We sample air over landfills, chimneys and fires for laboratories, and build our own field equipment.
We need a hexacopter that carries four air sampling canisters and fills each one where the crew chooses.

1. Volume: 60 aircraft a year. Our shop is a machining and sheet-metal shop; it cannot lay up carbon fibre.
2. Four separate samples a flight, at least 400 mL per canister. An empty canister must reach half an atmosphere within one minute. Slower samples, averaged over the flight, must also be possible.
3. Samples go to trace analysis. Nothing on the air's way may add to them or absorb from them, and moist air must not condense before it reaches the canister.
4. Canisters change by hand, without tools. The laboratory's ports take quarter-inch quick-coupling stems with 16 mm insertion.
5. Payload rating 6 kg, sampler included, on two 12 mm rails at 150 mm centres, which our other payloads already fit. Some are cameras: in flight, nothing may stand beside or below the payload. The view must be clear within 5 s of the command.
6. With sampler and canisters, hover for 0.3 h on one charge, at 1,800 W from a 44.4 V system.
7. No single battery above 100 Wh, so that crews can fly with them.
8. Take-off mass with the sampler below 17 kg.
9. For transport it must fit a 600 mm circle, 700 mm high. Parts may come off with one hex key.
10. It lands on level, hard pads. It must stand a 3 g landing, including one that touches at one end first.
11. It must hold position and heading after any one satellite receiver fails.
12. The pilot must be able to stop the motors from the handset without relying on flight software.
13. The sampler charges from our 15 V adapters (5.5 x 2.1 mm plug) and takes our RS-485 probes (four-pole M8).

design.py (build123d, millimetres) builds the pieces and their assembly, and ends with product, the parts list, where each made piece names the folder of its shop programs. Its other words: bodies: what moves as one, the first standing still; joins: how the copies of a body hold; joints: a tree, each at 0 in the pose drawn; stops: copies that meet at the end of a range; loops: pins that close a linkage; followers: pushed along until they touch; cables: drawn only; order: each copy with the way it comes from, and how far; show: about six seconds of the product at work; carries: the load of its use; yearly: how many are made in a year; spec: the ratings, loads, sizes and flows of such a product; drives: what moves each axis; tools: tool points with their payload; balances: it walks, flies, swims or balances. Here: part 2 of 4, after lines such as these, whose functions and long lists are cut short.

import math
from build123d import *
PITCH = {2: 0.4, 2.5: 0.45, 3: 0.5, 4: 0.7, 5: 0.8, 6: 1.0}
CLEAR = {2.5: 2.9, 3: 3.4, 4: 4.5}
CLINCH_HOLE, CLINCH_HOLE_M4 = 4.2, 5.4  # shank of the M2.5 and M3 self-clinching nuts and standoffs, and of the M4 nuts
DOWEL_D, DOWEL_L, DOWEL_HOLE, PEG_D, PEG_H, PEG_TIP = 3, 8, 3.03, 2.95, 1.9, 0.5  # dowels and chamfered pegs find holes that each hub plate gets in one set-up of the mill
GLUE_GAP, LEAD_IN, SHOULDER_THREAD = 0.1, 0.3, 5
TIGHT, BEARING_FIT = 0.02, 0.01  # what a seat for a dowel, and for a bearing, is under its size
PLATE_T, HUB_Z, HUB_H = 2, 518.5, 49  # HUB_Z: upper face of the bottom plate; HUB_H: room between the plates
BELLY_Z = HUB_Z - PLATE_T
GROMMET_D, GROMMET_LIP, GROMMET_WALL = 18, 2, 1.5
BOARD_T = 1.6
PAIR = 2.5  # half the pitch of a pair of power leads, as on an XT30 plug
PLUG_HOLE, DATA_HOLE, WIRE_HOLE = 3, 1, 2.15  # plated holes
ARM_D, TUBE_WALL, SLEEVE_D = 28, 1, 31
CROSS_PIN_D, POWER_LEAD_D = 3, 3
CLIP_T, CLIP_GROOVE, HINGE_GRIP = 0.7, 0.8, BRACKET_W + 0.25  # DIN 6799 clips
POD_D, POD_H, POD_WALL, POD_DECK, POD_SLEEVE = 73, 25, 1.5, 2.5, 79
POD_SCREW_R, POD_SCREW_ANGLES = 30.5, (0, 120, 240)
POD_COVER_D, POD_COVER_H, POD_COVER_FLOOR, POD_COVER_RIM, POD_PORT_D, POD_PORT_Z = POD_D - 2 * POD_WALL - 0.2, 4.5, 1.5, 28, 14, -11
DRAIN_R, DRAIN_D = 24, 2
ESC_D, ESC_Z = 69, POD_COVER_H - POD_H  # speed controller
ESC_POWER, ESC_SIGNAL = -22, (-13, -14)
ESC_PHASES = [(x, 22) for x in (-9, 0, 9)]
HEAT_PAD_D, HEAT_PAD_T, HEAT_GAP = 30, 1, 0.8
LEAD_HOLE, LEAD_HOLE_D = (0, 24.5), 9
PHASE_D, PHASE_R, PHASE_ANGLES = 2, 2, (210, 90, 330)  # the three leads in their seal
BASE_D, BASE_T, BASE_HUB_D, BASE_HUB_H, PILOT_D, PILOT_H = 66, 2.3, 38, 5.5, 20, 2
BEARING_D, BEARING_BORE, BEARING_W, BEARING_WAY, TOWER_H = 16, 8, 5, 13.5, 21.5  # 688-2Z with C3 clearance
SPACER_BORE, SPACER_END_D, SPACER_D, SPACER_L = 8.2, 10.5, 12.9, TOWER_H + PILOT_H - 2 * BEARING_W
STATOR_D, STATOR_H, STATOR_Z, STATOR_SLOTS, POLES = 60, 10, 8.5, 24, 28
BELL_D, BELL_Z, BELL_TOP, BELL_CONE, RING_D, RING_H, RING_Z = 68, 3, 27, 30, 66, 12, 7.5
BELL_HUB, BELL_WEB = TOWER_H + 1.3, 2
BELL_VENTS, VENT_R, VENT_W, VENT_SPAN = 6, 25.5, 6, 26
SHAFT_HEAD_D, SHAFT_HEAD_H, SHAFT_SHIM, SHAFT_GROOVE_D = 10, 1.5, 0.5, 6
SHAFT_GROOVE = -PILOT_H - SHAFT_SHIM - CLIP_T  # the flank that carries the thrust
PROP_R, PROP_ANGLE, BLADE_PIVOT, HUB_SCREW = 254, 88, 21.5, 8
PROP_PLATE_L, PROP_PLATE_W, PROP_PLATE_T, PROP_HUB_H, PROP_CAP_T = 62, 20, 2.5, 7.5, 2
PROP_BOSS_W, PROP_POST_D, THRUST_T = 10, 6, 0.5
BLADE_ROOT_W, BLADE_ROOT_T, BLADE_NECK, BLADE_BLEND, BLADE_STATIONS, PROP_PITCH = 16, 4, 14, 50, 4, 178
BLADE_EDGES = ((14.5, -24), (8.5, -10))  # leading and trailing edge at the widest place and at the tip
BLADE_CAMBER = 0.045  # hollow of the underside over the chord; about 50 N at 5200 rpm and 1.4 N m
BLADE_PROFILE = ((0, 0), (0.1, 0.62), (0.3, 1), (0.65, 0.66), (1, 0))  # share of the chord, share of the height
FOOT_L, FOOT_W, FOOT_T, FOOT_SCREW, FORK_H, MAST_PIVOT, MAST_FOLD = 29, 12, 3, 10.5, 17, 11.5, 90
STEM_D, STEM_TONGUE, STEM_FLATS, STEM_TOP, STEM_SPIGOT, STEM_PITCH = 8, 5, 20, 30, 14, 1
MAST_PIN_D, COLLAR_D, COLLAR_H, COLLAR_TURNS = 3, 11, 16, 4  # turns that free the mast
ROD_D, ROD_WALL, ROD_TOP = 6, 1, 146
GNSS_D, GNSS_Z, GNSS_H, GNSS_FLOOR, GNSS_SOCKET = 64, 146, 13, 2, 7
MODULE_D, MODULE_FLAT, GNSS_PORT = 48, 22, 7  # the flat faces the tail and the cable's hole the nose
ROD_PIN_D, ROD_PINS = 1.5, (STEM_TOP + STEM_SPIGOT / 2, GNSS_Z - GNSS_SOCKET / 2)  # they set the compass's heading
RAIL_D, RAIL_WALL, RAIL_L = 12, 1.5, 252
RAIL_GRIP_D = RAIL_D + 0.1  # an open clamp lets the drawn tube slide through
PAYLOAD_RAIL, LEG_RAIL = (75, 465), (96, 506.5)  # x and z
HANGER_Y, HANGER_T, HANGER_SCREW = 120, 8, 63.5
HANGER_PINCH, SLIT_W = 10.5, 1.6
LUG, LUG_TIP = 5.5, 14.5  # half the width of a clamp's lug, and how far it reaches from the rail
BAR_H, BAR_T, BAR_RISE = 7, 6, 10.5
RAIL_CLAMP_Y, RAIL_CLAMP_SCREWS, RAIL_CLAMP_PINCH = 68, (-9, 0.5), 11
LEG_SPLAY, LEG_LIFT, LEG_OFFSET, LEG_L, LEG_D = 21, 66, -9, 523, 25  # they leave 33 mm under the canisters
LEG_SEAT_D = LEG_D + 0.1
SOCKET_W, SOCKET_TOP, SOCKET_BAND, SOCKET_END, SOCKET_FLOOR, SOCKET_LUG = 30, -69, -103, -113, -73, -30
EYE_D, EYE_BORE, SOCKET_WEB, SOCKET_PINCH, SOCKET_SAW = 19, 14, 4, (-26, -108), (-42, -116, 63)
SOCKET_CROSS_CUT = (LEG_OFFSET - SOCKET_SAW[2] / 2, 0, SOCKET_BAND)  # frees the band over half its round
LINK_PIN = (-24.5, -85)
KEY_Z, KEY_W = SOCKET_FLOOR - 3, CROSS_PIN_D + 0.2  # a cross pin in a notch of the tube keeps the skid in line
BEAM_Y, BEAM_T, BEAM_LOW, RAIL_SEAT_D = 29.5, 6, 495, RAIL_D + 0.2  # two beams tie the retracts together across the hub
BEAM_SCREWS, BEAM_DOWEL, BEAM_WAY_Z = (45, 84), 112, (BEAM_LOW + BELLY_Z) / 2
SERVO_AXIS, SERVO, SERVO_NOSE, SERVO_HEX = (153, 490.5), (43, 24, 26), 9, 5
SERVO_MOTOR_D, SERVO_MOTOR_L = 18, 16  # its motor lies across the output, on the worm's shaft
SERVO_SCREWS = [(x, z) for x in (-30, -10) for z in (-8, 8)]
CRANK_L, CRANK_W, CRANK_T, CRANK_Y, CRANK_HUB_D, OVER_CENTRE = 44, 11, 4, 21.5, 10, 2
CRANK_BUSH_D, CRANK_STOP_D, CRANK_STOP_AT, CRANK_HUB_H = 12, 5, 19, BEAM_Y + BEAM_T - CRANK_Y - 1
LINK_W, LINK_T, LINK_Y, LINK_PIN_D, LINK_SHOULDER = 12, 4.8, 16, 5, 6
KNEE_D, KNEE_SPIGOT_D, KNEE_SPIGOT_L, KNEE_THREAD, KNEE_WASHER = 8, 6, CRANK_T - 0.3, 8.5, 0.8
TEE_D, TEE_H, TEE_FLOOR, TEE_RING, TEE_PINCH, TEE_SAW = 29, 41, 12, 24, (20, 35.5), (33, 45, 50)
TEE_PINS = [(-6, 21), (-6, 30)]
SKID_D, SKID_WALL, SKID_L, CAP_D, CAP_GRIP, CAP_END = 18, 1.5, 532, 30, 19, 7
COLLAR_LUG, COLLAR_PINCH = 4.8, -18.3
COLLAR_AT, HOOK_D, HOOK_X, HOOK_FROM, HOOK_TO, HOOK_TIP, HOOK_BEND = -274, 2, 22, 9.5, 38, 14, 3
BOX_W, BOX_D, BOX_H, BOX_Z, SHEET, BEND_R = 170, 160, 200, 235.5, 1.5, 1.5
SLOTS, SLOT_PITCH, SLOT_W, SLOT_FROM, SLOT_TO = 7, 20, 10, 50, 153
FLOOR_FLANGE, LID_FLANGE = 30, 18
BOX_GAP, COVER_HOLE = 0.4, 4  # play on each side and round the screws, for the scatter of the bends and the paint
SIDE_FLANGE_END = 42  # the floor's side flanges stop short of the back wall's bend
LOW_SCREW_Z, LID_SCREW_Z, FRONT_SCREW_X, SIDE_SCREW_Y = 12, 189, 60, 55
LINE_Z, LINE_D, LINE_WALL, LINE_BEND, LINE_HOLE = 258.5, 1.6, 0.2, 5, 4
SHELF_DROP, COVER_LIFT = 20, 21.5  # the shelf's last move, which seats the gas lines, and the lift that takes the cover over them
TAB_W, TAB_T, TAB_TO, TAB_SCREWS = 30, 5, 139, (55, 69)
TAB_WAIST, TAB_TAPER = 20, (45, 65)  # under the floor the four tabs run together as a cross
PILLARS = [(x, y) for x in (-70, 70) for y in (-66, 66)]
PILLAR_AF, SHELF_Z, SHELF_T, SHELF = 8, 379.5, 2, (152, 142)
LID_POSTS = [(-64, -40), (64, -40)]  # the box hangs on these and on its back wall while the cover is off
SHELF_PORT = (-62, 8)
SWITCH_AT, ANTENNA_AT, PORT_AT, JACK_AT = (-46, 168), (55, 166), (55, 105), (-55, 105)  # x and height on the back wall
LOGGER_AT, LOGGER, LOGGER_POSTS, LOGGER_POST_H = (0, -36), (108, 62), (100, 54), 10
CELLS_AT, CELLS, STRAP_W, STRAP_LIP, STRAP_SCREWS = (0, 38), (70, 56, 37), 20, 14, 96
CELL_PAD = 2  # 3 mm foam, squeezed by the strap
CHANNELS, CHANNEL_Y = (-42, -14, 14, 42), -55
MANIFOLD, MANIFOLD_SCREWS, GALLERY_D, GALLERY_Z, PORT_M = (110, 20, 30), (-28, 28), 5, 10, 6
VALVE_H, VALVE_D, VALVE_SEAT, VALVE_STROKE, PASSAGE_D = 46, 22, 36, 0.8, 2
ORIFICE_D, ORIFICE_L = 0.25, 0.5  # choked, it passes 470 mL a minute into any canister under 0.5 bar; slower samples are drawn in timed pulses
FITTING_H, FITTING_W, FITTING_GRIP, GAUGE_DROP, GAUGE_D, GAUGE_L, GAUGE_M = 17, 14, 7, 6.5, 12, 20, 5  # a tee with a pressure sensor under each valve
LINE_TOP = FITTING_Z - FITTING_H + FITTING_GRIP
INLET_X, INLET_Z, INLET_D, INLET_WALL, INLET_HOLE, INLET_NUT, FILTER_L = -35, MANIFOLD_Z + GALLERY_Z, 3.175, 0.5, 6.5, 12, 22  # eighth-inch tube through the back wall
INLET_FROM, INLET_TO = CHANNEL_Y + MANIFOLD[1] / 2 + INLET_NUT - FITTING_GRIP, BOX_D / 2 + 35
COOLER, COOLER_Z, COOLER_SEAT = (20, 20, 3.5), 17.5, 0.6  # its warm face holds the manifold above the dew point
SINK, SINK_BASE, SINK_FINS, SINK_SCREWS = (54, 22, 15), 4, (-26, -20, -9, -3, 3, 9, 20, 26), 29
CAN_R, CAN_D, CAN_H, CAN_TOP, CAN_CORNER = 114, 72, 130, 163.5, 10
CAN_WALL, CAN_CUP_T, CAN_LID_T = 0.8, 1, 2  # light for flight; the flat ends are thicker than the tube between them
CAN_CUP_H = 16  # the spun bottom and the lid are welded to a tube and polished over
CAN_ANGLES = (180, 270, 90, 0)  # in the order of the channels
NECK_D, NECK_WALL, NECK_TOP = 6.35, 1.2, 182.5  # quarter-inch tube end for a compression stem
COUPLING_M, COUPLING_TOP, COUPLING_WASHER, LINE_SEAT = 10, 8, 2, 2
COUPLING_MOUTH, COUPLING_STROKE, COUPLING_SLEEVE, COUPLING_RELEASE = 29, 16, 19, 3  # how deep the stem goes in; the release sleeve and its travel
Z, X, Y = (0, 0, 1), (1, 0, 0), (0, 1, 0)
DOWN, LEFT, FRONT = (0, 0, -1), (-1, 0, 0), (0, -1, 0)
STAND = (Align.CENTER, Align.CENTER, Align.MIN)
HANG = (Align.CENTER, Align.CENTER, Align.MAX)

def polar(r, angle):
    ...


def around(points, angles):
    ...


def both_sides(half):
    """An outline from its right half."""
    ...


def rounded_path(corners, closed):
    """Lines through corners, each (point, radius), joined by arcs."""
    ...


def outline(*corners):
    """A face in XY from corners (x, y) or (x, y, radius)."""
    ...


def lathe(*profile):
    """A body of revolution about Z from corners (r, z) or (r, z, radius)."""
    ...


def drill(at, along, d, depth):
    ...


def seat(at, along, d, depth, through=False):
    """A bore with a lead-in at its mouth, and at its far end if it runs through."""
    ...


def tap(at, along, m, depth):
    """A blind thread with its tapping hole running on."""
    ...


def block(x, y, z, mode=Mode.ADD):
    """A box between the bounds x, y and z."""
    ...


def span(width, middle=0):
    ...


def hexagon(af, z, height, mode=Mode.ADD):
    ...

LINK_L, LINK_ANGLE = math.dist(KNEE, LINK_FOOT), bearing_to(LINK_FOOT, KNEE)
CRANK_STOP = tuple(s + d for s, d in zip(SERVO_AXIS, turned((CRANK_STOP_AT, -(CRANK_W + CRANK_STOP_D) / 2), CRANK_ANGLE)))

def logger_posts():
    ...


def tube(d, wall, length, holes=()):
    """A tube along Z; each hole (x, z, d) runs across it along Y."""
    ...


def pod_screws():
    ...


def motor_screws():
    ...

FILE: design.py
def make_pod_cover():
    r, boss = POD_COVER_D / 2, POD_COVER_H - HEAT_GAP
    with BuildPart() as cover:  # also the speed controller's heat sink
        lathe((0, 0), (r - 0.4, 0), (r, 0.4), (r, POD_COVER_H), (POD_COVER_RIM, POD_COVER_H), (POD_COVER_RIM, POD_COVER_FLOOR), (HEAT_PAD_D / 2, POD_COVER_FLOOR), (HEAT_PAD_D / 2, boss), (0, boss))
        for x, y in pod_screws():
            drill((x, y, 0), Z, CLEAR[2.5], POD_COVER_H)
        for angle in POD_SCREW_ANGLES:
            drill((*polar(DRAIN_R, angle + 60), 0), Z, DRAIN_D, POD_COVER_FLOOR)
    return cover.part


def make_lead_bush():
    length = POD_DECK + BASE_T
    with BuildPart() as seal:  # keeps what the bell's vents let in away from the speed controller
        Cylinder(LEAD_HOLE_D / 2 + 1, 0.8, align=STAND)
        Cylinder(LEAD_HOLE_D / 2, length, align=HANG)
        for angle in PHASE_ANGLES:
            drill((*polar(PHASE_R, -angle), -length), Z, PHASE_D, 2 * length)
    return seal.part


def make_speed_controller():
    with BuildPart() as board:
        Cylinder(ESC_D / 2, BOARD_T, align=STAND)
        for x, y in pod_screws():
            drill((x, y, 0), Z, 2.7, BOARD_T)
        for x, y in [(ESC_POWER, -PAIR), (ESC_POWER, PAIR), *ESC_PHASES]:
            drill((x, y, 0), Z, WIRE_HOLE, BOARD_T)
    return board.part


def make_thermal_pad():
    with BuildPart() as pad:
        Cylinder(HEAT_PAD_D / 2, HEAT_PAD_T, align=STAND)
    return pad.part


def make_motor_base():
    bore, way, pilot = (BEARING_D - BEARING_FIT) / 2, BEARING_WAY / 2, PILOT_D / 2 - 0.025
    with BuildPart() as base:
        lathe((bore + 0.3, -PILOT_H), (pilot - 0.3, -PILOT_H), (pilot, 0.3 - PILOT_H), (pilot, 0), (BASE_D / 2, 0), (BASE_D / 2, BASE_T), (BASE_HUB_D / 2, BASE_T),
              (BASE_HUB_D / 2, BASE_HUB_H), (11.5, BASE_HUB_H), (11.5, STATOR_Z), (pilot, STATOR_Z), (pilot, TOWER_H - 0.4), (pilot - 0.4, TOWER_H),
              (bore + 0.3, TOWER_H), (bore, TOWER_H - 0.3), (bore, TOWER_H - BEARING_W), (way, TOWER_H - BEARING_W),
              (way, BEARING_W - PILOT_H), (bore, BEARING_W - PILOT_H), (bore, 0.3 - PILOT_H))
        for x, y in motor_screws():
            drill((x, y, 0), Z, 3, BASE_HUB_H)
        drill((*LEAD_HOLE, 0), Z, LEAD_HOLE_D, BASE_T)
    return base.part


def make_stator():
    with BuildPart() as stator:
        Cylinder(18, STATOR_H, align=STAND)
        with Locations((0, 0, STATOR_H / 2)):
            with PolarLocations(22.6, STATOR_SLOTS):  # coils
                Box(10.4, 4.2, STATOR_H + 4.4)
            with PolarLocations(STATOR_D / 2 - 1.3, STATOR_SLOTS):  # pole shoes
                Box(2.2, 6.2, STATOR_H)
        drill((0, 0, 0), Z, PILOT_D, STATOR_H)
    return stator.part


def make_magnet_ring():
    iron = RING_D / 2 - 1.1
    with BuildPart() as ring:
        lathe((iron, 0), (RING_D / 2 - 0.03, 0), (RING_D / 2 - 0.03, RING_H), (iron, RING_H))
        with Locations((0, 0, RING_H / 2)):
            with PolarLocations(iron - 0.6, POLES):
                Box(1.8, 5.8, STATOR_H)
    return ring.part


def make_motor_bell():
    r, under, ledge = BELL_D / 2, BELL_TOP - BELL_WEB, RING_Z + RING_H
    with BuildPart() as bell:
        lathe((BEARING_BORE / 2, TOWER_H), (5.2, TOWER_H), (5.2, BELL_HUB), (12, BELL_HUB), (12, under), (r - 2, under), (r - 2, ledge), (RING_D / 2, ledge),
              (RING_D / 2, BELL_Z + 0.3), (RING_D / 2 + 0.3, BELL_Z), (r, BELL_Z), (r, BELL_TOP - 1.2), (r - 1.2, BELL_TOP), (19, BELL_TOP), (12, BELL_CONE),
              (BEARING_BORE / 2 + 0.3, BELL_CONE), (BEARING_BORE / 2, BELL_CONE - 0.3))
        with BuildSketch(Plane.XY.offset(under)):
            with PolarLocations(0, BELL_VENTS):
                SlotArc(Edge.make_circle(VENT_R, start_angle=-VENT_SPAN / 2, end_angle=VENT_SPAN / 2), VENT_W)
        extrude(amount=BELL_WEB, mode=Mode.SUBTRACT)
        for x in (-HUB_SCREW, HUB_SCREW):
            drill((x, 0, TOWER_H), Z, 3, BELL_CONE)
    return bell.part


def make_motor_shaft():
    r, fit, head = BEARING_BORE / 2 + 0.001, BEARING_BORE / 2 + 0.02, SHAFT_HEAD_D / 2 - 0.025
    neck, low, high, end = SHAFT_GROOVE_D / 2, SHAFT_GROOVE, SHAFT_GROOVE + CLIP_GROOVE, SHAFT_GROOVE - 1.6
    with BuildPart() as shaft:  # k5 in the bearings, 0.04 tight in the bell
        lathe((0, end), (r - 0.4, end), (r, end + 0.4), (r, low), (neck, low), (neck, high), (r, high), (r, TOWER_H), (fit, TOWER_H + 0.5), (fit, BELL_CONE), (head, BELL_CONE),
              (head, BELL_CONE + SHAFT_HEAD_H - 0.3), (head - 0.3, BELL_CONE + SHAFT_HEAD_H), (0, BELL_CONE + SHAFT_HEAD_H))
    return shaft.part


def race(bore, outside):
    with BuildPart() as piece:
        lathe((bore / 2, 0, 0.3), (outside / 2, 0, 0.3), (outside / 2, BEARING_W, 0.3), (bore / 2, BEARING_W, 0.3))
    return piece.part


def make_bearing_inner():
    return race(BEARING_BORE, 10.6)


def make_bearing_outer():
    return race(11, BEARING_D)


def make_bearing_spacer():
    bore, end, r = SPACER_BORE / 2, SPACER_END_D / 2, SPACER_D / 2
    with BuildPart() as spacer:  # takes the shaft's press from one inner ring to the other, past the balls; the tower centres it until then
        lathe((bore, 0), (end, 0), (end, 1), (r, 2), (r, SPACER_L - 2), (end, SPACER_L - 1), (end, SPACER_L), (bore, SPACER_L))
    return spacer.part


def make_propeller_hub():
    with BuildPart() as hub:
        with BuildSketch():
            SlotOverall(PROP_PLATE_L, PROP_PLATE_W)
        extrude(amount=PROP_PLATE_T)
        with BuildSketch():
            SlotCenterToCenter(2 * HUB_SCREW, PROP_BOSS_W)
            with GridLocations(2 * BLADE_PIVOT, 0, 2, 1):
                Circle(PROP_POST_D / 2)
        extrude(amount=PROP_HUB_H)
        drill((0, 0, 0), Z, SHAFT_HEAD_D, SHAFT_HEAD_H + 0.2)
        for side in (-1, 1):
            drill((side * HUB_SCREW, 0, 0), Z, CLEAR[3], PROP_HUB_H)
            drill((side * BLADE_PIVOT, 0, 0), Z, 3, PROP_HUB_H)
    return hub.part


def make_propeller_cap():
    with BuildPart() as cap:
        with BuildSketch():
            SlotOverall(PROP_PLATE_L, PROP_PLATE_W)
            with Locations(*[(side * x, 0) for side in (-1, 1) for x in (HUB_SCREW, BLADE_PIVOT)]):
                Circle(CLEAR[3] / 2, mode=Mode.SUBTRACT)
        extrude(amount=PROP_CAP_T)
    return cap.part


def blade_rows():
    """Along the blade from its pivot: x, leading edge, trailing edge, slope of the chord, thickness at the edges, height of the back and of the hollow."""
    length, rows = PROP_R - BLADE_PIVOT, []
    (lead, trail), (tip_lead, tip_trail) = BLADE_EDGES
    blend = [BLADE_NECK + k * (BLADE_BLEND - BLADE_NECK) / BLADE_STATIONS for k in range(BLADE_STATIONS)]
    for x in blend + [BLADE_BLEND + k * (length - BLADE_BLEND) / BLADE_STATIONS for k in range(BLADE_STATIONS + 1)]:
        t = min((x - BLADE_NECK) / (BLADE_BLEND - BLADE_NECK), 1)
        grown, out = t * t * (3 - 2 * t), max(x - BLADE_BLEND, 0) / (length - BLADE_BLEND)
        mix = lambda root, wide, tip: root + grown * (wide - root) + out**1.2 * (tip - wide)
        slope = grown * PROP_PITCH / (2 * math.pi * math.hypot(max(x, BLADE_BLEND) + BLADE_PIVOT, BLADE_BLEND))
        front, rear = mix(BLADE_ROOT_W / 2, lead, tip_lead), mix(-BLADE_ROOT_W / 2, trail, tip_trail)
        rows.append((x, front, rear, slope, mix(BLADE_ROOT_T, 1, 0.9), mix(0, 2.8, 0.9), grown * BLADE_CAMBER * (front - rear)))
    return rows


def blade(hand):
    """hand is 1 for a blade that runs anticlockwise seen from above, else -1. Neighbours run against each other, so that their torques cancel."""
    sections = []
    for x, lead, trail, slope, edge, back, hollow in blade_rows():
        at = lambda y, z: Vector(x, hand * y, y * slope + z)
        upper, lower = ([at(lead + f * (trail - lead), z + h * height) for f, h in BLADE_PROFILE] for z, height in ((edge / 2, hollow + back), (-edge / 2, hollow)))
        sections.append(Wire([Edge.make_spline(upper, parameters=[0, 0.13, 0.33, 0.66, 1]), Edge.make_line(upper[-1], lower[-1]),
                              Edge.make_spline(lower[::-1], parameters=[0, 0.34, 0.67, 0.87, 1]), Edge.make_line(lower[0], upper[0])]))
    half = BLADE_ROOT_W / 2
    with BuildPart() as piece:
        extrude(outline((BLADE_NECK, -half), (BLADE_NECK, half), (-half, half, half), (-half, -half, half)), BLADE_ROOT_T / 2, both=True)
        add(Solid.make_loft(sections[:BLADE_STATIONS + 1]))
        add(Solid.make_loft(sections[BLADE_STATIONS:]))
        drill((0, 0, -BLADE_ROOT_T / 2), Z, PROP_POST_D + 0.25, BLADE_ROOT_T)
    return piece.part


def make_blade_ccw():
    return blade(1)


def make_blade_cw():
    return blade(-1)


# ---------------------------------------------------------------- masts
def make_mast_foot():
    back, front, r = -7, 5.5, STEM_D / 2
    with BuildPart() as foot:
        with BuildSketch():
            RectangleRounded(FOOT_L, FOOT_W, 3)
        extrude(amount=FOOT_T)
        block((back, front), span(FOOT_W), (0, FORK_H))
        half = STEM_TONGUE / 2 + 0.1
        fork = outline((-r, -half, 1.3), (front, -half), (front, half), (-r, half, 1.3))  # its back and floor are the two stops
        extrude(Plane.XY.offset(MAST_PIVOT - r) * fork, FORK_H, mode=Mode.SUBTRACT)
        drill((0, -FOOT_W / 2, MAST_PIVOT), Y, MAST_PIN_D - TIGHT, FOOT_W)
        for x in (-FOOT_SCREW, FOOT_SCREW):
            drill((x, 0, 0), Z, CLEAR[3], FOOT_T)
    return foot.part


def make_mast_stem():
    r, spigot, nose, end = STEM_D / 2, ROD_D / 2 - ROD_WALL - GLUE_GAP / 2, 3.6, STEM_TOP + STEM_SPIGOT
    with BuildPart() as stem:
        lathe((0, MAST_PIVOT - nose), (1.6, MAST_PIVOT - nose), (nose, MAST_PIVOT - 1.2), (r, MAST_PIVOT + 2), (r, STEM_TOP - 0.7), (r - 0.7, STEM_TOP),
              (spigot, STEM_TOP), (spigot, end - 0.4), (spigot - 0.4, end), (0, end))
        for side in (-1, 1):
            block(span(STEM_D), sorted((side * STEM_TONGUE / 2, side * STEM_D)), (0, STEM_FLATS), Mode.SUBTRACT)
        drill((0, -r, MAST_PIVOT), Y, MAST_PIN_D + 0.1, STEM_D)
        drill((0, -r, ROD_PINS[0]), Y, ROD_PIN_D, STEM_D)
    return stem.part


def make_mast_collar():
    r = COLLAR_D / 2
    with BuildPart() as collar:
        lathe((STEM_D / 2, 0), (r - 0.3, 0), (r, 0.3), (r, COLLAR_H - 0.8), (r - 0.8, COLLAR_H), (STEM_D / 2, COLLAR_H))
    return collar.part


def make_mast_rod():
    """In laminate the mast sways at 20 to 35 Hz, well under the rotors' 50 to 87 Hz in flight, so that it isolates its receiver; it is damped and not magnetic."""
    return tube(ROD_D, ROD_WALL, ROD_TOP - STEM_TOP, [(0, z - STEM_TOP, ROD_PIN_D) for z in ROD_PINS])


def module_outline(grow):
    with BuildSketch() as sketch:
        Circle(MODULE_D / 2 + grow)
        with Locations((0, -MODULE_FLAT - grow - MODULE_D / 2)):
            Rectangle(MODULE_D, MODULE_D, mode=Mode.SUBTRACT)
    return sketch.sketch


def make_receiver_base():
    r, socket, rim = GNSS_D / 2, ROD_D / 2 + GLUE_GAP, MODULE_D / 2 + 1.4
    with BuildPart() as base:
        lathe((0, 0), (socket, 0), (socket, -GNSS_SOCKET), (5, -GNSS_SOCKET), (5.5, -0.6), (r - 1.5, 0), (r, 1), (r, GNSS_FLOOR), (r - 1.8, GNSS_FLOOR), (r - 1.8, GNSS_FLOOR + 2),
              (r - 3.2, GNSS_FLOOR + 2), (r - 3.2, GNSS_FLOOR), (rim, GNSS_FLOOR), (rim, GNSS_FLOOR + 3), (20, GNSS_FLOOR + 3), (20, GNSS_FLOOR), (0, GNSS_FLOOR))
        extrude(Plane.XY.offset(GNSS_FLOOR + 2) * module_outline(0.2), 1, mode=Mode.SUBTRACT)  # keyed seat of the module
        drill((0, -r, ROD_PINS[1] - GNSS_Z), Y, ROD_PIN_D, GNSS_D)
        drill((0, GNSS_PORT, -1), Z, 2.2, GNSS_FLOOR + 1)  # the cable leaves here in a bead of silicone, and is taped down the rod
    return base.part


def make_receiver_dome():
    r, top = GNSS_D / 2, GNSS_H - GNSS_FLOOR
    with BuildPart() as dome:
        lathe((0, top), (17, top, 40), (r, 5.5, 3), (r, 0), (r - 1.6, 0), (r - 1.6, 4.4, 1.5), (16.7, top - 1.6, 38), (0, top - 1.6))
    return dome.part


def make_receiver_module():
    with BuildPart() as module:  # board with a ceramic patch
        extrude(module_outline(0), 1)
        Box(25, 25, 5.5, align=STAND)
    return module.part


# ---------------------------------------------------------------- rails
def make_rail():
    return tube(RAIL_D, RAIL_WALL, RAIL_L)


def make_rail_plug():
    r = RAIL_D / 2 - RAIL_WALL + 0.045
    with BuildPart() as plug:
        lathe((0, 2), (RAIL_D / 2, 2, 1), (RAIL_D / 2, 0), (r, 0), (r, -7), (r - 0.6, -8), (0, -8))
    return plug.part


def make_rail_hanger():
    dx, dz, top = LEG_RAIL[0] - PAYLOAD_RAIL[0], LEG_RAIL[1] - PAYLOAD_RAIL[1], BELLY_Z - PAYLOAD_RAIL[1]
    with BuildPart() as hanger:  # 12 mm rails
        side = outline((-9, -9, 9), (5, -9, 5), (7.5, -LUG, 2.6), (LUG_TIP, -LUG, 1), (LUG_TIP, LUG, 1), (4.5, 7, 2.6), (4.5, top - 7, 2.6), (dx - 9, top - 7, 2.6),
                       (dx - 9, dz - 9, 9), (dx + 5, dz - 9, 5), (dx + 7.5, dz - LUG, 2.6), (dx + LUG_TIP, dz - LUG, 1), (dx + LUG_TIP, top, 1),
                       (-17.5, top, 1), (-17.5, top - 6, 1), (-4.5, top - 6, 2.6), (-4.5, 9, 2.6), (-9, 4.5, 6))
        extrude(Plane.XZ * side, HANGER_T / 2, both=True)
        for x, z in ((0, 0), (dx, dz)):
            seat((x, -HANGER_T / 2, z), Y, RAIL_GRIP_D, HANGER_T, True)
            block((x, x + 15), span(HANGER_T), span(SLIT_W, z), Mode.SUBTRACT)
            drill((x + HANGER_PINCH, 0, z), DOWN, CLEAR[3], 6)
            drill((x + HANGER_PINCH, 0, z), Z, 3, 10)
        drill((0, -HANGER_T / 2, BAR_RISE), Y, CLEAR[3], HANGER_T)
        drill((HANGER_SCREW - PAYLOAD_RAIL[0], 0, top), DOWN, CLEAR[4], 6)
        drill((0, 0, top), DOWN, DOWEL_D - TIGHT, DOWEL_L - PLATE_T)
    return hanger.part


def make_cross_bar():
    with BuildPart() as bar:
        Box(2 * PAYLOAD_RAIL[0] + 9, BAR_T, BAR_H)
        for side in (-1, 1):
            drill((side * PAYLOAD_RAIL[0], -BAR_T / 2, 0), Y, 3, BAR_T)
    return bar.part

def make_rail_clamp():
    foot = BOX_Z + BOX_H - PAYLOAD_RAIL[1]
    with BuildPart() as clamp:  # 12 mm rail
        side = outline((-13.5, foot), (5, foot), (5, -9, 2.6), (9, -4, 6), (9, 4.5, 6), (LUG, 7.5, 2.6), (LUG, LUG_TIP, 1), (-LUG, LUG_TIP, 1), (-LUG, 7.5, 2.6),
                       (-9, 4.5, 6), (-9, -4, 6), (-4.5, -9, 2.6), (-4.5, foot + 7, 2.6), (-13.5, foot + 7, 1))
        extrude(Plane.XZ * side, HANGER_T / 2, both=True)
        seat((0, -HANGER_T / 2, 0), Y, RAIL_GRIP_D, HANGER_T, True)
        block(span(SLIT_W), span(HANGER_T), (0, 15), Mode.SUBTRACT)
        drill((0, 0, RAIL_CLAMP_PINCH), X, CLEAR[3], 7)
        drill((0, 0, RAIL_CLAMP_PINCH), LEFT, 3, 7)
        drill((RAIL_CLAMP_SCREWS[0], 0, foot), Z, 3, 7)
        tap((RAIL_CLAMP_SCREWS[1], 0, foot), Z, 3, 8)
    return clamp.part


# ---------------------------------------------------------------- legs
def make_retract_beam():
    half = [(104, BEAM_LOW, 8), (118, 478.5, 5), (134, 472.5, 5), (162.5, 482.5, 9), (162.5, 505.5, 9), (140, 505.5, 8), (130, BELLY_Z)]
    at = lambda side, point: (side * point[0], -BEAM_T / 2, point[1] - LEG_RAIL[1])
    with BuildPart() as beam:  # z = 0 at the legs' pivots
        extrude(Plane.XZ * outline(*both_sides([(x, z - LEG_RAIL[1], *r) for x, z, *r in half])), BEAM_T / 2, both=True)
        drill(at(1, (0, BEAM_WAY_Z)), Y, LEAD_HOLE_D, BEAM_T)
        for side in (-1, 1):
            for point, d in ((LEG_RAIL, RAIL_SEAT_D), (SERVO_AXIS, CRANK_BUSH_D), (CRANK_STOP, CRANK_STOP_D - TIGHT)):
                seat(at(side, point), Y, d, BEAM_T, True)
            for x, z in SERVO_SCREWS:
                drill(at(side, (SERVO_AXIS[0] + x, SERVO_AXIS[1] + z)), Y, CLEAR[2.5], BEAM_T)
            for x in BEAM_SCREWS:
                drill((side * x, 0, BELLY_Z - LEG_RAIL[1]), DOWN, CLEAR[3], BELLY_Z - BEAM_LOW)
            drill((side * BEAM_DOWEL, 0, BELLY_Z - LEG_RAIL[1]), DOWN, DOWEL_D - TIGHT, DOWEL_L - PLATE_T)
    return beam.part


def socket_section(grow):
    r = SOCKET_W / 2 + grow
    return outline((SOCKET_LUG - grow, -r, 2 + grow), (LEG_OFFSET + r, -r, r), (LEG_OFFSET + r, r, r), (SOCKET_LUG - grow, r, 2 + grow))


def make_leg_socket():
    half, eye = SOCKET_W / 2, EYE_D / 2
    with BuildPart() as socket:
        extrude(Plane.XY.offset(SOCKET_END) * socket_section(1), SOCKET_BAND - SOCKET_END)
        extrude(Plane.XY.offset(SOCKET_BAND) * socket_section(0), SOCKET_TOP - SOCKET_BAND)
        neck = outline((eye, eye, eye), (-eye, eye, eye), (-eye, -8, 12), (-20, -60, 6), (SOCKET_LUG, SOCKET_TOP), (LEG_OFFSET + half, SOCKET_TOP), (3, -60, 12),
                       (3, -22, 20), (eye, -5, 10))
        extrude(Plane.XZ * neck, half, both=True)
        pocket = outline((-6.5, -14, 3.2), (-16, -63, 3.2), (-0.5, -63, 3.2), (-0.5, -22), (2, -14, 3.2))
        for side in (-1, 1):
            extrude(Plane.XZ.offset(side * half) * pocket, -side * (half - SOCKET_WEB / 2), mode=Mode.SUBTRACT)
        seat((0, -half, 0), Y, EYE_BORE, SOCKET_W, True)
        seat((LEG_OFFSET, 0, SOCKET_END), Z, LEG_SEAT_D, SOCKET_FLOOR - SOCKET_END)
        drill((SOCKET_SAW[0], -SLIT_W / 2, SOCKET_SAW[1]), Y, SOCKET_SAW[2], SLIT_W)
        drill(SOCKET_CROSS_CUT, Z, SOCKET_SAW[2], SLIT_W)
        drill((LEG_OFFSET, -half, KEY_Z), Y, CROSS_PIN_D, SOCKET_W)
        for side in (-1, 1):
            tap((LINK_PIN[0], side * half, LINK_PIN[1]), (0, -side, 0), 4, 7)
        drill((SOCKET_PINCH[0], 0, SOCKET_PINCH[1]), FRONT, CLEAR[4], half + 1)
        drill((SOCKET_PINCH[0], 0, SOCKET_PINCH[1]), Y, 4, half + 1)
    return socket.part


def make_pivot_bush():
    r, fit, flange = RAIL_D / 2 + 0.1, EYE_BORE / 2 + 0.03, BEAM_Y - SOCKET_W / 2 - 0.1
    with BuildPart() as bush:
        lathe((r, flange), (8.6, flange), (9, flange - 0.4), (9, 0), (fit, 0), (fit, -11.6), (fit - 0.4, -12), (r, -12))
    return bush.part


def make_crank():
    with BuildPart() as crank:  # two screwed to one knee pin make a crankshaft; their hubs run in the beams, and the rear one takes the servo's hexagon
        with BuildSketch():
            with Locations((CRANK_L / 2, 0)):
                SlotCenterToCenter(CRANK_L, CRANK_W)
        extrude(amount=CRANK_T)
        Cylinder(CRANK_HUB_D / 2 - 0.02, CRANK_HUB_H, align=STAND)
        hexagon(SERVO_HEX + 0.02, 0, CRANK_HUB_H, Mode.SUBTRACT)
        seat((CRANK_L, 0, 0), Z, KNEE_SPIGOT_D, CRANK_T)
    return crank.part


def knee_profile():
    """The knee pin's outside as corners (r, z), from one end to the other."""
    r, spigot, end = KNEE_D / 2 - 0.01, KNEE_SPIGOT_D / 2 - 0.01, CRANK_Y + KNEE_SPIGOT_L
    half = [(r, CRANK_Y - 0.2), (r - 0.2, CRANK_Y), (spigot, CRANK_Y), (spigot, end - LEAD_IN), (spigot - LEAD_IN, end)]
    return [(x, -z) for x, z in reversed(half)] + half


def make_knee_pin():
    end = CRANK_Y + KNEE_SPIGOT_L
    with BuildPart() as pin:
        lathe((0, -end), *knee_profile(), (0, end))
        for side in (-1, 1):
            tap((0, 0, side * end), (0, 0, -side), 4, KNEE_THREAD)
    return pin.part


def make_link():
    with BuildPart() as link:
        with BuildSketch():
            with Locations((LINK_L / 2, 0)):
                SlotCenterToCenter(LINK_L, LINK_W)
        extrude(amount=LINK_T / 2, both=True)
        for x, d in ((0, LINK_PIN_D), (LINK_L, KNEE_D)):
            drill((x, 0, -LINK_T / 2), Z, d + 0.03, LINK_T)
    return link.part


def make_servo_case():
    length, width, depth = SERVO
    with BuildPart() as case:
        with BuildSketch():
            with Locations((SERVO_NOSE - length / 2, 0)):
                RectangleRounded(length, width, 2.5)
        extrude(amount=-depth)
        chamfer(case.edges().group_by(Axis.Z)[0], 1.5)
        add(Solid.make_cylinder(SERVO_MOTOR_D / 2, SERVO_MOTOR_L, Plane((SERVO_NOSE - length, 0, -depth / 2), z_dir=LEFT)))
        drill((0, 0, 0), DOWN, 8.1, 8)
        for x, y in SERVO_SCREWS:
            drill((x, y, 0), DOWN, 2.5, 6)
    return case.part


def make_servo_output():
    length = BEAM_Y + BEAM_T - CRANK_Y
    with BuildPart() as output:
        Cylinder(4, 8, align=HANG)
        Cylinder(4, 1, align=STAND)
        hexagon(SERVO_HEX, 0, length - 0.2)
        drill((0, 0, length), DOWN, 3, 9)
    return output.part


def make_crank_bush():
    return flanged_bush(CRANK_HUB_D + 0.03, CRANK_BUSH_D + 0.05, 5, 14, 1)


def make_leg_tube():
    length = LEG_L - TEE_FLOOR + SOCKET_FLOOR
    with BuildPart() as leg:
        add(tube(LEG_D, TUBE_WALL, length, [(x, z - TEE_FLOOR, CROSS_PIN_D) for x, z in TEE_PINS]))
        with BuildSketch(Plane.XZ):
            with Locations((0, length)):
                SlotCenterToCenter(2 * (SOCKET_FLOOR - KEY_Z + 0.5), KEY_W, rotation=90)
        extrude(amount=LEG_D, both=True, mode=Mode.SUBTRACT)
    return leg.part


def make_skid_tee():
    r, ring_r, tip = TEE_D / 2, TEE_RING / 2, TEE_PINCH[0] + 4.5
    with BuildPart() as tee:
        with BuildSketch(Plane.XY.offset(-ring_r)) as plan:
            Circle(r)
            with Locations((tip / 2, 0)):
                Rectangle(tip, 2 * LUG)
            fillet([v for v in plan.vertices() if v.X < r and abs(abs(v.Y) - LUG) < 1e-3], 4.2)
        extrude(amount=TEE_H + ring_r)
        side = outline((-r - 1, TEE_H), (-r - 1, 16), (-ring_r, 0), (-ring_r, -ring_r, ring_r), (ring_r, -ring_r, ring_r), (ring_r, 0), (r + 0.5, 12, 10),
                       (r + 0.5, TEE_H - 11, 4.2), (tip, TEE_H - 11, 4), (tip, TEE_H))
        extrude(Plane.XZ * side, r, both=True, mode=Mode.INTERSECT)
        seat((0, 0, TEE_H), DOWN, LEG_SEAT_D, TEE_H - TEE_FLOOR)
        drill((0, -r, 0), Y, SKID_D + GLUE_GAP, TEE_D)
        drill((TEE_SAW[0], -SLIT_W / 2, TEE_SAW[1]), Y, TEE_SAW[2], SLIT_W)
        drill((TEE_PINCH[0], 0, TEE_PINCH[1]), FRONT, CLEAR[3], r)
        drill((TEE_PINCH[0], 0, TEE_PINCH[1]), Y, 3, r)
        for x, z in TEE_PINS:
            drill((x, -r, z), Y, CROSS_PIN_D, TEE_D)
        drill((-r, 0, 0), X, CROSS_PIN_D, TEE_D)
    return tee.part


def make_skid():
    return tube(SKID_D, SKID_WALL, SKID_L, [(0, SKID_L / 2, CROSS_PIN_D)])


def make_skid_cap():
    bore = SKID_D / 2 - 0.4
    with BuildPart() as cap:
        lathe((0, CAP_END), (CAP_D / 2, CAP_END, 7), (CAP_D / 2, -CAP_GRIP, 4), (bore + 0.8, -CAP_GRIP), (bore, 0.8 - CAP_GRIP), (bore, 0), (0, 0))
    return cap.part


def make_spring_collar():
    with BuildPart() as collar:
        with BuildSketch():
            Circle(LEG_D / 2 + 2.8)
            with Locations((-17, 0)):
                RectangleRounded(10, 2 * COLLAR_LUG, 1)
        extrude(amount=3.2, both=True)
        extrude(Plane.XZ * outline((13, -3.2), (HOOK_X - HOOK_BEND, -3.2, 2), (HOOK_X - HOOK_BEND, HOOK_FROM + 3, 2), (13, HOOK_FROM + 3, 1)), 3.2, both=True)
        drill((0, 0, -4), Z, LEG_SEAT_D, 20)
        block((-23, 0), span(SLIT_W), span(8), Mode.SUBTRACT)
        drill((COLLAR_PINCH, -COLLAR_LUG, 0), Y, CLEAR[2.5], 2 * COLLAR_LUG)
        drill((HOOK_TIP, 0, HOOK_FROM), X, HOOK_D + 0.1, 8)
    return collar.part


def bent(points, radius, d, wall=0):
    """Wire or tube through points, with one bend radius."""
    path = rounded_path([(Vector(p), radius if 0 < k < len(points) - 1 else 0) for k, p in enumerate(points)], False)
    with BuildPart() as piece:
        with BuildSketch(Plane(points[0], z_dir=Vector(points[1]) - Vector(points[0]))):
            Circle(d / 2)
            if wall:
                Circle(d / 2 - wall, mode=Mode.SUBTRACT)
        sweep(path=path)
    return piece.part


HOOK_PATH = [(HOOK_TIP, 0, HOOK_FROM), (HOOK_X, 0, HOOK_FROM), (HOOK_X, 0, HOOK_TO), (HOOK_TIP + 1, 0, HOOK_TO)]


def make_spring_hook():
    return bent(HOOK_PATH, HOOK_BEND, HOOK_D)


# ---------------------------------------------------------------- sampler box
BEND_OUT = BEND_R + SHEET
INNER_X, INNER_Y = BOX_W / 2 - SHEET, BOX_D / 2 - SHEET
SIDE_X = INNER_X - BOX_GAP  # outer face of the side flanges, and edge of the back wall
FLAT_X, FLAT_Y = SIDE_X - BEND_OUT, INNER_Y - BEND_OUT  # flat of the floor and the lid
FLANGE_X, FLANGE_Y = FLAT_X - 1.5, FLAT_Y - 1.5 - BOX_GAP  # half the length of their flanges


def flange(angle, face, half, height):
    """A flange that stands up from the sheet at z = 0; its outer face lies at face along the direction angle."""
    section = outline((face - BEND_OUT, 0), (face, 0, BEND_OUT), (face, height), (face - SHEET, height), (face - SHEET, SHEET, BEND_R), (face - BEND_OUT, SHEET))
    extrude(Rot(0, 0, angle) * (Plane.XZ * section), half, both=True)


def wall_hole(x, y, z, d):
    """A hole in the wall or flange that stands at x or y."""
    along = X if abs(x) > abs(y) else Y
    drill(Vector(x, y, z) - Vector(along) * 2 * SHEET, along, d, 4 * SHEET)


def low_screws():
    return [(x, -INNER_Y, LOW_SCREW_Z) for x in span(2 * FRONT_SCREW_X)] + [(x, y, LOW_SCREW_Z) for x in (-INNER_X, INNER_X) for y in (-SIDE_SCREW_Y, 30)]


def lid_screws():
    return [(x, y, LID_SCREW_Z) for x in (-INNER_X, INNER_X) for y in span(2 * SIDE_SCREW_Y)] + [(x, INNER_Y, LID_SCREW_Z) for x in span(2 * FRONT_SCREW_X)]


def tab_screws():
    return around([(r, 0) for r in TAB_SCREWS], CAN_ANGLES)


def clamp_screws():
    return [(sx * (PAYLOAD_RAIL[0] + x), sy * RAIL_CLAMP_Y) for sx in (1, -1) for sy in (-1, 1) for x in RAIL_CLAMP_SCREWS]


def make_box_chassis():
    with BuildPart() as chassis:
        block(span(2 * FLAT_X), (-FLAT_Y, BOX_D / 2 - BEND_OUT), (0, SHEET))
        flange(270, INNER_Y, FLANGE_X, FLOOR_FLANGE)
        flange(90, BOX_D / 2, FLANGE_X, BOX_H)
        block(span(2 * SIDE_X), (INNER_Y, BOX_D / 2), (2 * BEND_OUT, BOX_H))
        for angle in (0, 180):
            flange(angle, SIDE_X, FLANGE_Y, FLOOR_FLANGE)
            block(sorted((polar(FLAT_X, angle)[0], polar(BOX_W, angle)[0])), (SIDE_FLANGE_END, FLAT_Y), (0, FLOOR_FLANGE), Mode.SUBTRACT)
        for x, y in tab_screws() + PILLARS:
            drill((x, y, 0), Z, CLEAR[4], SHEET)
        for x, y, z in low_screws():
            wall_hole(x, y, z, CLINCH_HOLE)
        for x, y, z in lid_screws()[4:]:
            wall_hole(x, y, z, CLEAR[3])
        # the gas lines come down with the shelf, into notches of the flanges and through a slot of the back wall
        way = Pos(0, LINE_Z - BOX_Z + SHELF_DROP / 2) * outline(*both_sides([(LINE_HOLE / 2, z, LINE_HOLE / 2) for z in span(SHELF_DROP + LINE_HOLE)]))
        for plane in (Plane.XZ, Plane.YZ):
            extrude(plane * way, BOX_W, both=True, mode=Mode.SUBTRACT)
        wall_hole(INLET_X, INNER_Y, INLET_Z - BOX_Z, INLET_HOLE)
        block(span(19.2, SWITCH_AT[0]), (INNER_Y, BOX_D), span(12.9, SWITCH_AT[1]), Mode.SUBTRACT)  # snap-in rocker, 19.2 x 12.9
        wall_hole(ANTENNA_AT[0], INNER_Y, ANTENNA_AT[1], 6.5)  # SMA bulkhead
        wall_hole(PORT_AT[0], INNER_Y, PORT_AT[1], 8.2)  # M8 sensor socket
        wall_hole(JACK_AT[0], INNER_Y, JACK_AT[1], 8.2)  # 5.5 x 2.1 charging jack
    return chassis.part


def make_box_cover():
    x, y = BOX_W / 2, BOX_D / 2
    plan = outline((x, y), (INNER_X, y), (INNER_X, -INNER_Y, BEND_R), (-INNER_X, -INNER_Y, BEND_R), (-INNER_X, y), (-x, y), (-x, -y, BEND_OUT), (x, -y, BEND_OUT))
    with BuildPart() as cover:  # it ends at the bends of floor and lid, so that it lifts over the gas lines and slides out under the rails
        extrude(Plane.XY.offset(BEND_OUT) * plan, BOX_H - 2 * BEND_OUT)
        with BuildSketch(Plane.XZ.offset(y)):  # air slots
            with Locations((0, (SLOT_FROM + SLOT_TO) / 2)):
                with GridLocations(SLOT_PITCH, 0, SLOTS, 1):
                    RectangleRounded(SLOT_W, SLOT_TO - SLOT_FROM, 2)
        extrude(amount=-SHEET, mode=Mode.SUBTRACT)
        for place in low_screws() + lid_screws()[:4]:
            wall_hole(*place, COVER_HOLE)
        notch = outline(*both_sides([(LINE_HOLE / 2, 0), (LINE_HOLE / 2, LINE_Z - BOX_Z + LINE_HOLE / 2, LINE_HOLE / 2)]))  # slips over a gas line
        extrude(Plane.YZ * notch, x, both=True, mode=Mode.SUBTRACT)
        extrude(Plane.XZ * notch, y, mode=Mode.SUBTRACT)
    return cover.part


def make_box_lid():
    with BuildPart() as lid:  # drawn on its back
        block(span(2 * FLAT_X), (BOX_GAP - FLAT_Y, FLAT_Y), (0, SHEET))
        for angle, face, half in ((0, SIDE_X, FLANGE_Y), (180, SIDE_X, FLANGE_Y), (90, INNER_Y, FLANGE_X), (270, INNER_Y - BOX_GAP, FLANGE_X)):
            flange(angle, face, half, LID_FLANGE)
        for x, y, z in lid_screws():
            wall_hole(x, y, BOX_H - z, CLINCH_HOLE)
        for x, y in clamp_screws():
            drill((x, y, 0), Z, CLEAR[3], SHEET)
        for x, y in LID_POSTS:
            drill((x, y, 0), Z, CLEAR[4], SHEET)
    return lid.part


def make_tab_cross():
    waist, half, (narrow, wide) = TAB_WAIST / 2, TAB_W / 2, TAB_TAPER
    edge = [(narrow, waist), (wide, half), (TAB_TO, half, 2)]
    with BuildPart() as cross:  # a canister that meets the ground bends this beam between the box's walls, and not the thin floor; it yields at about 650 N
        extrude(outline(*around([(x, -y, *r) for x, y, *r in edge] + edge[::-1] + [(waist, waist, 8)], sorted(CAN_ANGLES))), TAB_T)
        for x, y in around([(CAN_R, 0)], CAN_ANGLES):
            drill((x, y, 0), Z, COUPLING_M, TAB_T)  # M10x1: the coupling screws in, and its nut has only the ferrule to swage
        for x, y in tab_screws():
            drill((x, y, 0), Z, 4, TAB_T)
    return cross.part


def tapped_post(length):
    with BuildPart() as post:
        hexagon(PILLAR_AF, 0, length)
        tap((0, 0, 0), Z, 4, 9)
        tap((0, 0, length), DOWN, 4, 9)
    return post.part


def make_pillar():
    return tapped_post(SHELF_Z - BOX_Z - SHEET)


def make_lid_post():
    return tapped_post(BOX_Z + BOX_H - SHEET - SHELF_Z - SHELF_T)


def strap_screws():
    return [(CELLS_AT[0] + x, CELLS_AT[1]) for x in span(STRAP_SCREWS)]


def make_shelf():
    with BuildPart() as shelf:
        with BuildSketch():
            RectangleRounded(*SHELF, 4)
            for d, places in ((CLEAR[4], PILLARS + LID_POSTS + [(x, CHANNEL_Y) for x in MANIFOLD_SCREWS]), (GROMMET_D, [SHELF_PORT]),
                              (CLINCH_HOLE, strap_screws() + [(LOGGER_AT[0] + x, LOGGER_AT[1] + y) for x, y in logger_posts()])):
                with Locations(*places):
                    Circle(d / 2, mode=Mode.SUBTRACT)
        extrude(amount=SHELF_T)
    return shelf.part


def round_grommet(hole, bore, sheet):
    r, lip, wall = hole / 2, hole / 2 + GROMMET_LIP, GROMMET_WALL
    with BuildPart() as grommet:
        lathe((bore / 2, -wall), (lip, -wall, 0.7), (lip, 0), (r, 0), (r, sheet), (lip, sheet), (lip, sheet + wall, 0.7), (bore / 2, sheet + wall))
    return grommet.part


def make_grommet():
    return round_grommet(GROMMET_D, GROMMET_D - 2 * GROMMET_WALL, SHELF_T)


STRAP_IN, STRAP_END, STRAP_ACROSS = CELLS[0] / 2 + 0.3, STRAP_SCREWS / 2 + 6, CELLS[1] / 2 + 0.3


def make_battery_strap():
    h = CELL_PAD + CELLS[2]
    with BuildPart() as strap:
        half = [(STRAP_IN, h, BEND_R), (STRAP_IN, 0, BEND_OUT), (STRAP_END, 0), (STRAP_END, SHEET), (STRAP_IN + SHEET, SHEET, BEND_R), (STRAP_IN + SHEET, h + SHEET, BEND_OUT)]
        extrude(Plane.XZ * outline(*both_sides(half)), STRAP_W / 2, both=True)
        lip = [(STRAP_ACROSS, h, BEND_R), (STRAP_ACROSS, h - STRAP_LIP), (STRAP_ACROSS + SHEET, h - STRAP_LIP), (STRAP_ACROSS + SHEET, h + SHEET, BEND_OUT)]
        extrude(Plane.YZ * outline(*both_sides(lip)), STRAP_W / 2, both=True)
        for x in span(STRAP_SCREWS):
            drill((x, 0, 0), Z, CLEAR[3], SHEET)
    return strap.part


def make_battery_pad():
    with BuildPart() as pad:
        Box(CELLS[0] - 10, CELLS[1] - 10, CELL_PAD, align=STAND)
    return pad.part


def make_sampler_battery():
    with BuildPart() as cells:
        Box(*CELLS, align=STAND)
        fillet(cells.edges(), 4)
    return cells.part


def make_sampler_board():
    with BuildPart() as board:
        with BuildSketch():
            Rectangle(*LOGGER)
            with Locations(*logger_posts()):
                Circle(1.6, mode=Mode.SUBTRACT)
        extrude(amount=BOARD_T)
    return board.part


def make_main_switch():
    with BuildPart() as switch:
        Box(21, 15, 2, align=STAND)
        Box(19, 12.7, 11, align=HANG)
        Box(7.8, 4.8, 17.1, align=HANG)
        extrude(Plane.XZ * outline((-8.3, 2), (8.3, 2), (8.3, 5.1), (-8.3, 3)), 5, both=True)
    return switch.part


def make_sampler_antenna():
    with BuildPart() as antenna:  # SMA bulkhead jack with a quarter-wave whip, square to the wall that is its ground plane
        lathe((0, -8), (3.15, -8), (3.15, 0), (4.6, 0), (4.6, 16), (4, 17), (3, 90, 2.5), (0, 90))
        drill((0, 0, -8), Z, 2, 1)
    return antenna.part


def make_sensor_socket():
    with BuildPart() as socket:
        lathe((0, -8), (4, -8), (4, 0), (5.5, 0), (5.5, 8), (3, 8), (3, 2), (0, 2))
    return socket.part


def make_charging_jack():
    with BuildPart() as jack:
        lathe((0, -13), (3.25, -13), (3.25, -8), (4, -8), (4, 0), (5, 0), (5, 2), (2.85, 2), (2.85, -7), (1, -7), (1, 1), (0, 1))
    return jack.part


def panel_nut(af, bore):
    with BuildPart() as nut:
        hexagon(af, 0, 2)
        drill((0, 0, 0), Z, bore, 2)
    return nut.part


# ---------------------------------------------------------------- gas path
def make_manifold():
    length, depth, height = MANIFOLD
    with BuildPart() as manifold:  # its passages are masked for anodising; like the tubes they go out to be lined with fused silica, which is left undrawn
        Box(*MANIFOLD, align=STAND)
        drill((-length / 2, 0, GALLERY_Z), X, GALLERY_D, length)
        for side in (-1, 1):
            drill((side * length / 2, 0, GALLERY_Z), (-side, 0, 0), PORT_M, 8)
        for x in CHANNELS:
            drill((x, 0, 0), Z, PORT_M, 7)
            drill((x, 0, 0), Z, PORT_M - PITCH[PORT_M], GALLERY_Z)
        drill((INLET_X, depth / 2, GALLERY_Z), FRONT, PORT_M, 7)
        drill((INLET_X, depth / 2, GALLERY_Z), FRONT, PORT_M - PITCH[PORT_M], depth / 2)
        for x in MANIFOLD_SCREWS:
            tap((x, 0, height), DOWN, 4, 7)
        for x in span(SINK_SCREWS):
            tap((x, depth / 2, COOLER_Z), FRONT, 3, 9)
        with BuildSketch(Plane.XZ.offset(-depth / 2)):  # seat of the cooler, its corners relieved
            with Locations((0, COOLER_Z)):
                Rectangle(COOLER[0] + 0.2, COOLER[1] + 0.2)
                with GridLocations(COOLER[0] - 1.8, COOLER[1] - 1.8, 2, 2):
                    Circle(1.6)
        extrude(amount=COOLER_SEAT, mode=Mode.SUBTRACT)
    return manifold.part


def make_inlet_fitting():
    with BuildPart() as fitting:
        Cylinder(PORT_M / 2, 5, align=HANG)
        hexagon(10, 0, INLET_NUT)
        drill((0, 0, -5), Z, PASSAGE_D, 5 + INLET_NUT)
        drill((0, 0, INLET_NUT), DOWN, INLET_D, FITTING_GRIP)
    return fitting.part


def make_inlet_tube():
    return tube(INLET_D, INLET_WALL, INLET_TO - INLET_FROM)


def make_inlet_filter():
    with BuildPart() as frit:
        lathe((INLET_D / 2, 0), (5, 0), (5, FILTER_L, 1), (3, FILTER_L), (3, FITTING_GRIP + 3), (PASSAGE_D / 2, FITTING_GRIP + 1), (PASSAGE_D / 2, FITTING_GRIP), (INLET_D / 2, FITTING_GRIP))
        hexagon(10, 0, FITTING_GRIP)
        drill((0, 0, 0), Z, INLET_D, FITTING_GRIP)
    return frit.part


def make_gallery_plug():
    with BuildPart() as plug:
        lathe((0, -6), (PORT_M / 2, -6), (PORT_M / 2, 0), (5, 0), (5, 3, 0.5), (0, 3))
        hexagon(3, 3, -3, Mode.SUBTRACT)
    return plug.part


def make_valve_body():
    with BuildPart() as valve:  # the restrictor is its seat, so that no dead volume lies between the two
        lathe((PASSAGE_D / 2, 5), (PORT_M / 2, 5), (PORT_M / 2, 0), (8, 0), (8, -4), (VALVE_D / 2, -4, 1), (VALVE_D / 2, -40, 1), (7, -40), (7, -VALVE_H),
              (PORT_M / 2, -VALVE_H), (PORT_M / 2, 6 - VALVE_H), (0.75, 6 - VALVE_H), (0.75, -VALVE_SEAT - ORIFICE_L), (ORIFICE_D / 2, -VALVE_SEAT - ORIFICE_L), (ORIFICE_D / 2, -VALVE_SEAT),
              (2, -VALVE_SEAT), (3, -VALVE_SEAT - 1), (4, -VALVE_SEAT - 1), (4, -12), (PASSAGE_D / 2, -12))
    return valve.part


def make_valve_plunger():
    length = VALVE_SEAT - 12 - VALVE_STROKE
    with BuildPart() as plunger:  # air passes along its flats
        Cylinder(3.95, length, align=STAND)
        Box(8, 5, length, align=STAND, mode=Mode.INTERSECT)
        block(span(2), span(8), (length - 2, length), Mode.SUBTRACT)
    return plunger.part


def make_tube_fitting():
    nut, branch = 6 - FITTING_H, (0, FITTING_W / 2, -GAUGE_DROP)
    with BuildPart() as tee:
        Cylinder(PORT_M / 2, 5, align=STAND)
        block(span(GAUGE_D), span(FITTING_W), (nut, 0))
        hexagon(9, nut, -6)
        drill((0, 0, 5), DOWN, LINE_D - 2 * LINE_WALL, 5 + FITTING_H)
        drill((0, 0, -FITTING_H), Z, LINE_D, FITTING_GRIP)
        drill(branch, FRONT, GAUGE_M, 5)
        drill(branch, FRONT, 1, FITTING_W / 2)
    return tee.part


def make_pressure_sensor():
    with BuildPart() as sensor:
        lathe((0.5, -4), (GAUGE_M / 2, -4), (GAUGE_M / 2, 0), (GAUGE_D / 2, 0), (GAUGE_D / 2, GAUGE_L, 1), (0, GAUGE_L), (0, 2), (0.5, 2))
    return sensor.part


def line_path(channel):
    """Corners of a gas line, from the end that sits in the valve's fitting."""
    x, y = (round(v, 6) for v in polar(CAN_R, CAN_ANGLES[channel]))
    x, y, level = x - CHANNELS[channel], y - CHANNEL_Y, LINE_Z - LINE_TOP
    corner = (0, y) if CAN_ANGLES[channel] % 180 == 0 else (x, 0)
    return [(0, 0, 0), (0, 0, level), (*corner, level), (x, y, level), (x, y, BOX_Z + LINE_SEAT - LINE_TOP)]


def make_gas_line_left():
    return bent(line_path(0), LINE_BEND, LINE_D, LINE_WALL)


def make_gas_line_front():
    return bent(line_path(1), LINE_BEND, LINE_D, LINE_WALL)


def make_gas_line_back():
    return bent(line_path(2), LINE_BEND, LINE_D, LINE_WALL)


def make_gas_line_right():
    return bent(line_path(3), LINE_BEND, LINE_D, LINE_WALL)


def make_cooler_module():
    with BuildPart() as module:
        Box(*COOLER, align=STAND)
    return module.part


def make_heat_sink():
    with BuildPart() as sink:
        Box(SINK[0], SINK[1], SINK_BASE, align=STAND)
        with Locations(*[(x, 0, 0) for x in SINK_FINS]):
            Box(2, SINK[1], SINK[2], align=STAND)
        for x in span(SINK_SCREWS):
            drill((x, 0, 0), Z, CLEAR[3], SINK_BASE)
    return sink.part


def make_coupling_body():
    r, mouth, floor = COUPLING_M / 2, -COUPLING_MOUTH, COUPLING_STROKE - COUPLING_MOUTH
    sleeve = mouth + COUPLING_SLEEVE
    with BuildPart() as body:  # bulkhead half of a quarter-inch quick coupling; its sleeve is pushed up to free the balls
        lathe((LINE_D / 2, COUPLING_TOP), (r, COUPLING_TOP), (r, -TAB_T), (7, -TAB_T), (7, sleeve + COUPLING_RELEASE), (5.5, sleeve + COUPLING_RELEASE), (5.5, sleeve), (7, sleeve),
              (7, mouth + 1), (6.2, mouth), (4, mouth), (3.5, mouth + 0.5), (3.5, floor), (0.6, floor), (0.6, LINE_SEAT), (LINE_D / 2, LINE_SEAT))
    return body.part


def make_coupling_stem():
    floor, tip = NECK_TOP - BOX_Z, COUPLING_STROKE - COUPLING_MOUTH
    with BuildPart() as stem:  # a sealing nose, the groove for the balls, and a land that bears in the mouth
        lathe((1, tip), (2.8, tip), (3.5, tip - 1.2), (3.5, tip - 8), (2.7, tip - 8.8), (2.7, tip - 10.2), (3.5, tip - 11),
              (3.5, -43), (7.5, -45), (7.5, -47), (4.5, -48.5), (4.5, -51), (7, -52), (7, -64), (6, -65), (NECK_D / 2, -65), (NECK_D / 2, floor), (1, floor))
    return stem.part


def make_coupling_nut():
    with BuildPart() as nut:
        lathe((COUPLING_M / 2, 0), (7.3, 0), (7.3, 6), (6, 14.5, 1.5), (1, 14.5), (1, COUPLING_TOP - 1), (COUPLING_M / 2, COUPLING_TOP - 1))
    return nut.part


def make_canister_cup():
    r = CAN_D / 2
    with BuildPart() as cup:  # the welded canister is pickled and passivated through its neck, then goes out to be lined with fused silica and baked under vacuum
        lathe((0, 0), (r, 0, CAN_CORNER), (r, CAN_CUP_H), (r - CAN_CUP_T, CAN_CUP_H), (r - CAN_CUP_T, CAN_CUP_T, CAN_CORNER - CAN_CUP_T), (0, CAN_CUP_T))
    return cup.part


def make_canister_shell():
    return tube(CAN_D, CAN_WALL, CAN_H - CAN_CUP_H - CAN_LID_T)


def make_canister_lid():
    return ring(NECK_D + 0.15, CAN_D, CAN_LID_T)


def make_canister_neck():
    return tube(NECK_D, NECK_WALL, NECK_TOP - CAN_TOP + CAN_LID_T)

# ---------------------------------------------------------------- standard parts
def ring(bore, outside, height):
    with BuildPart() as piece:
        lathe((bore / 2, 0), (outside / 2, 0), (outside / 2, height), (bore / 2, height))
    return piece.part


def flanged_bush(bore, outside, length, flange_d, flange_t):
    with BuildPart() as bush:
        lathe((bore / 2, flange_t), (flange_d / 2, flange_t), (flange_d / 2, 0), (outside / 2, 0), (outside / 2, -length), (bore / 2, -length))
    return bush.part


def cable_bush(hole, length):
    return flanged_bush(hole - 1.2, hole - GLUE_GAP, length, hole + 2, 0.8)
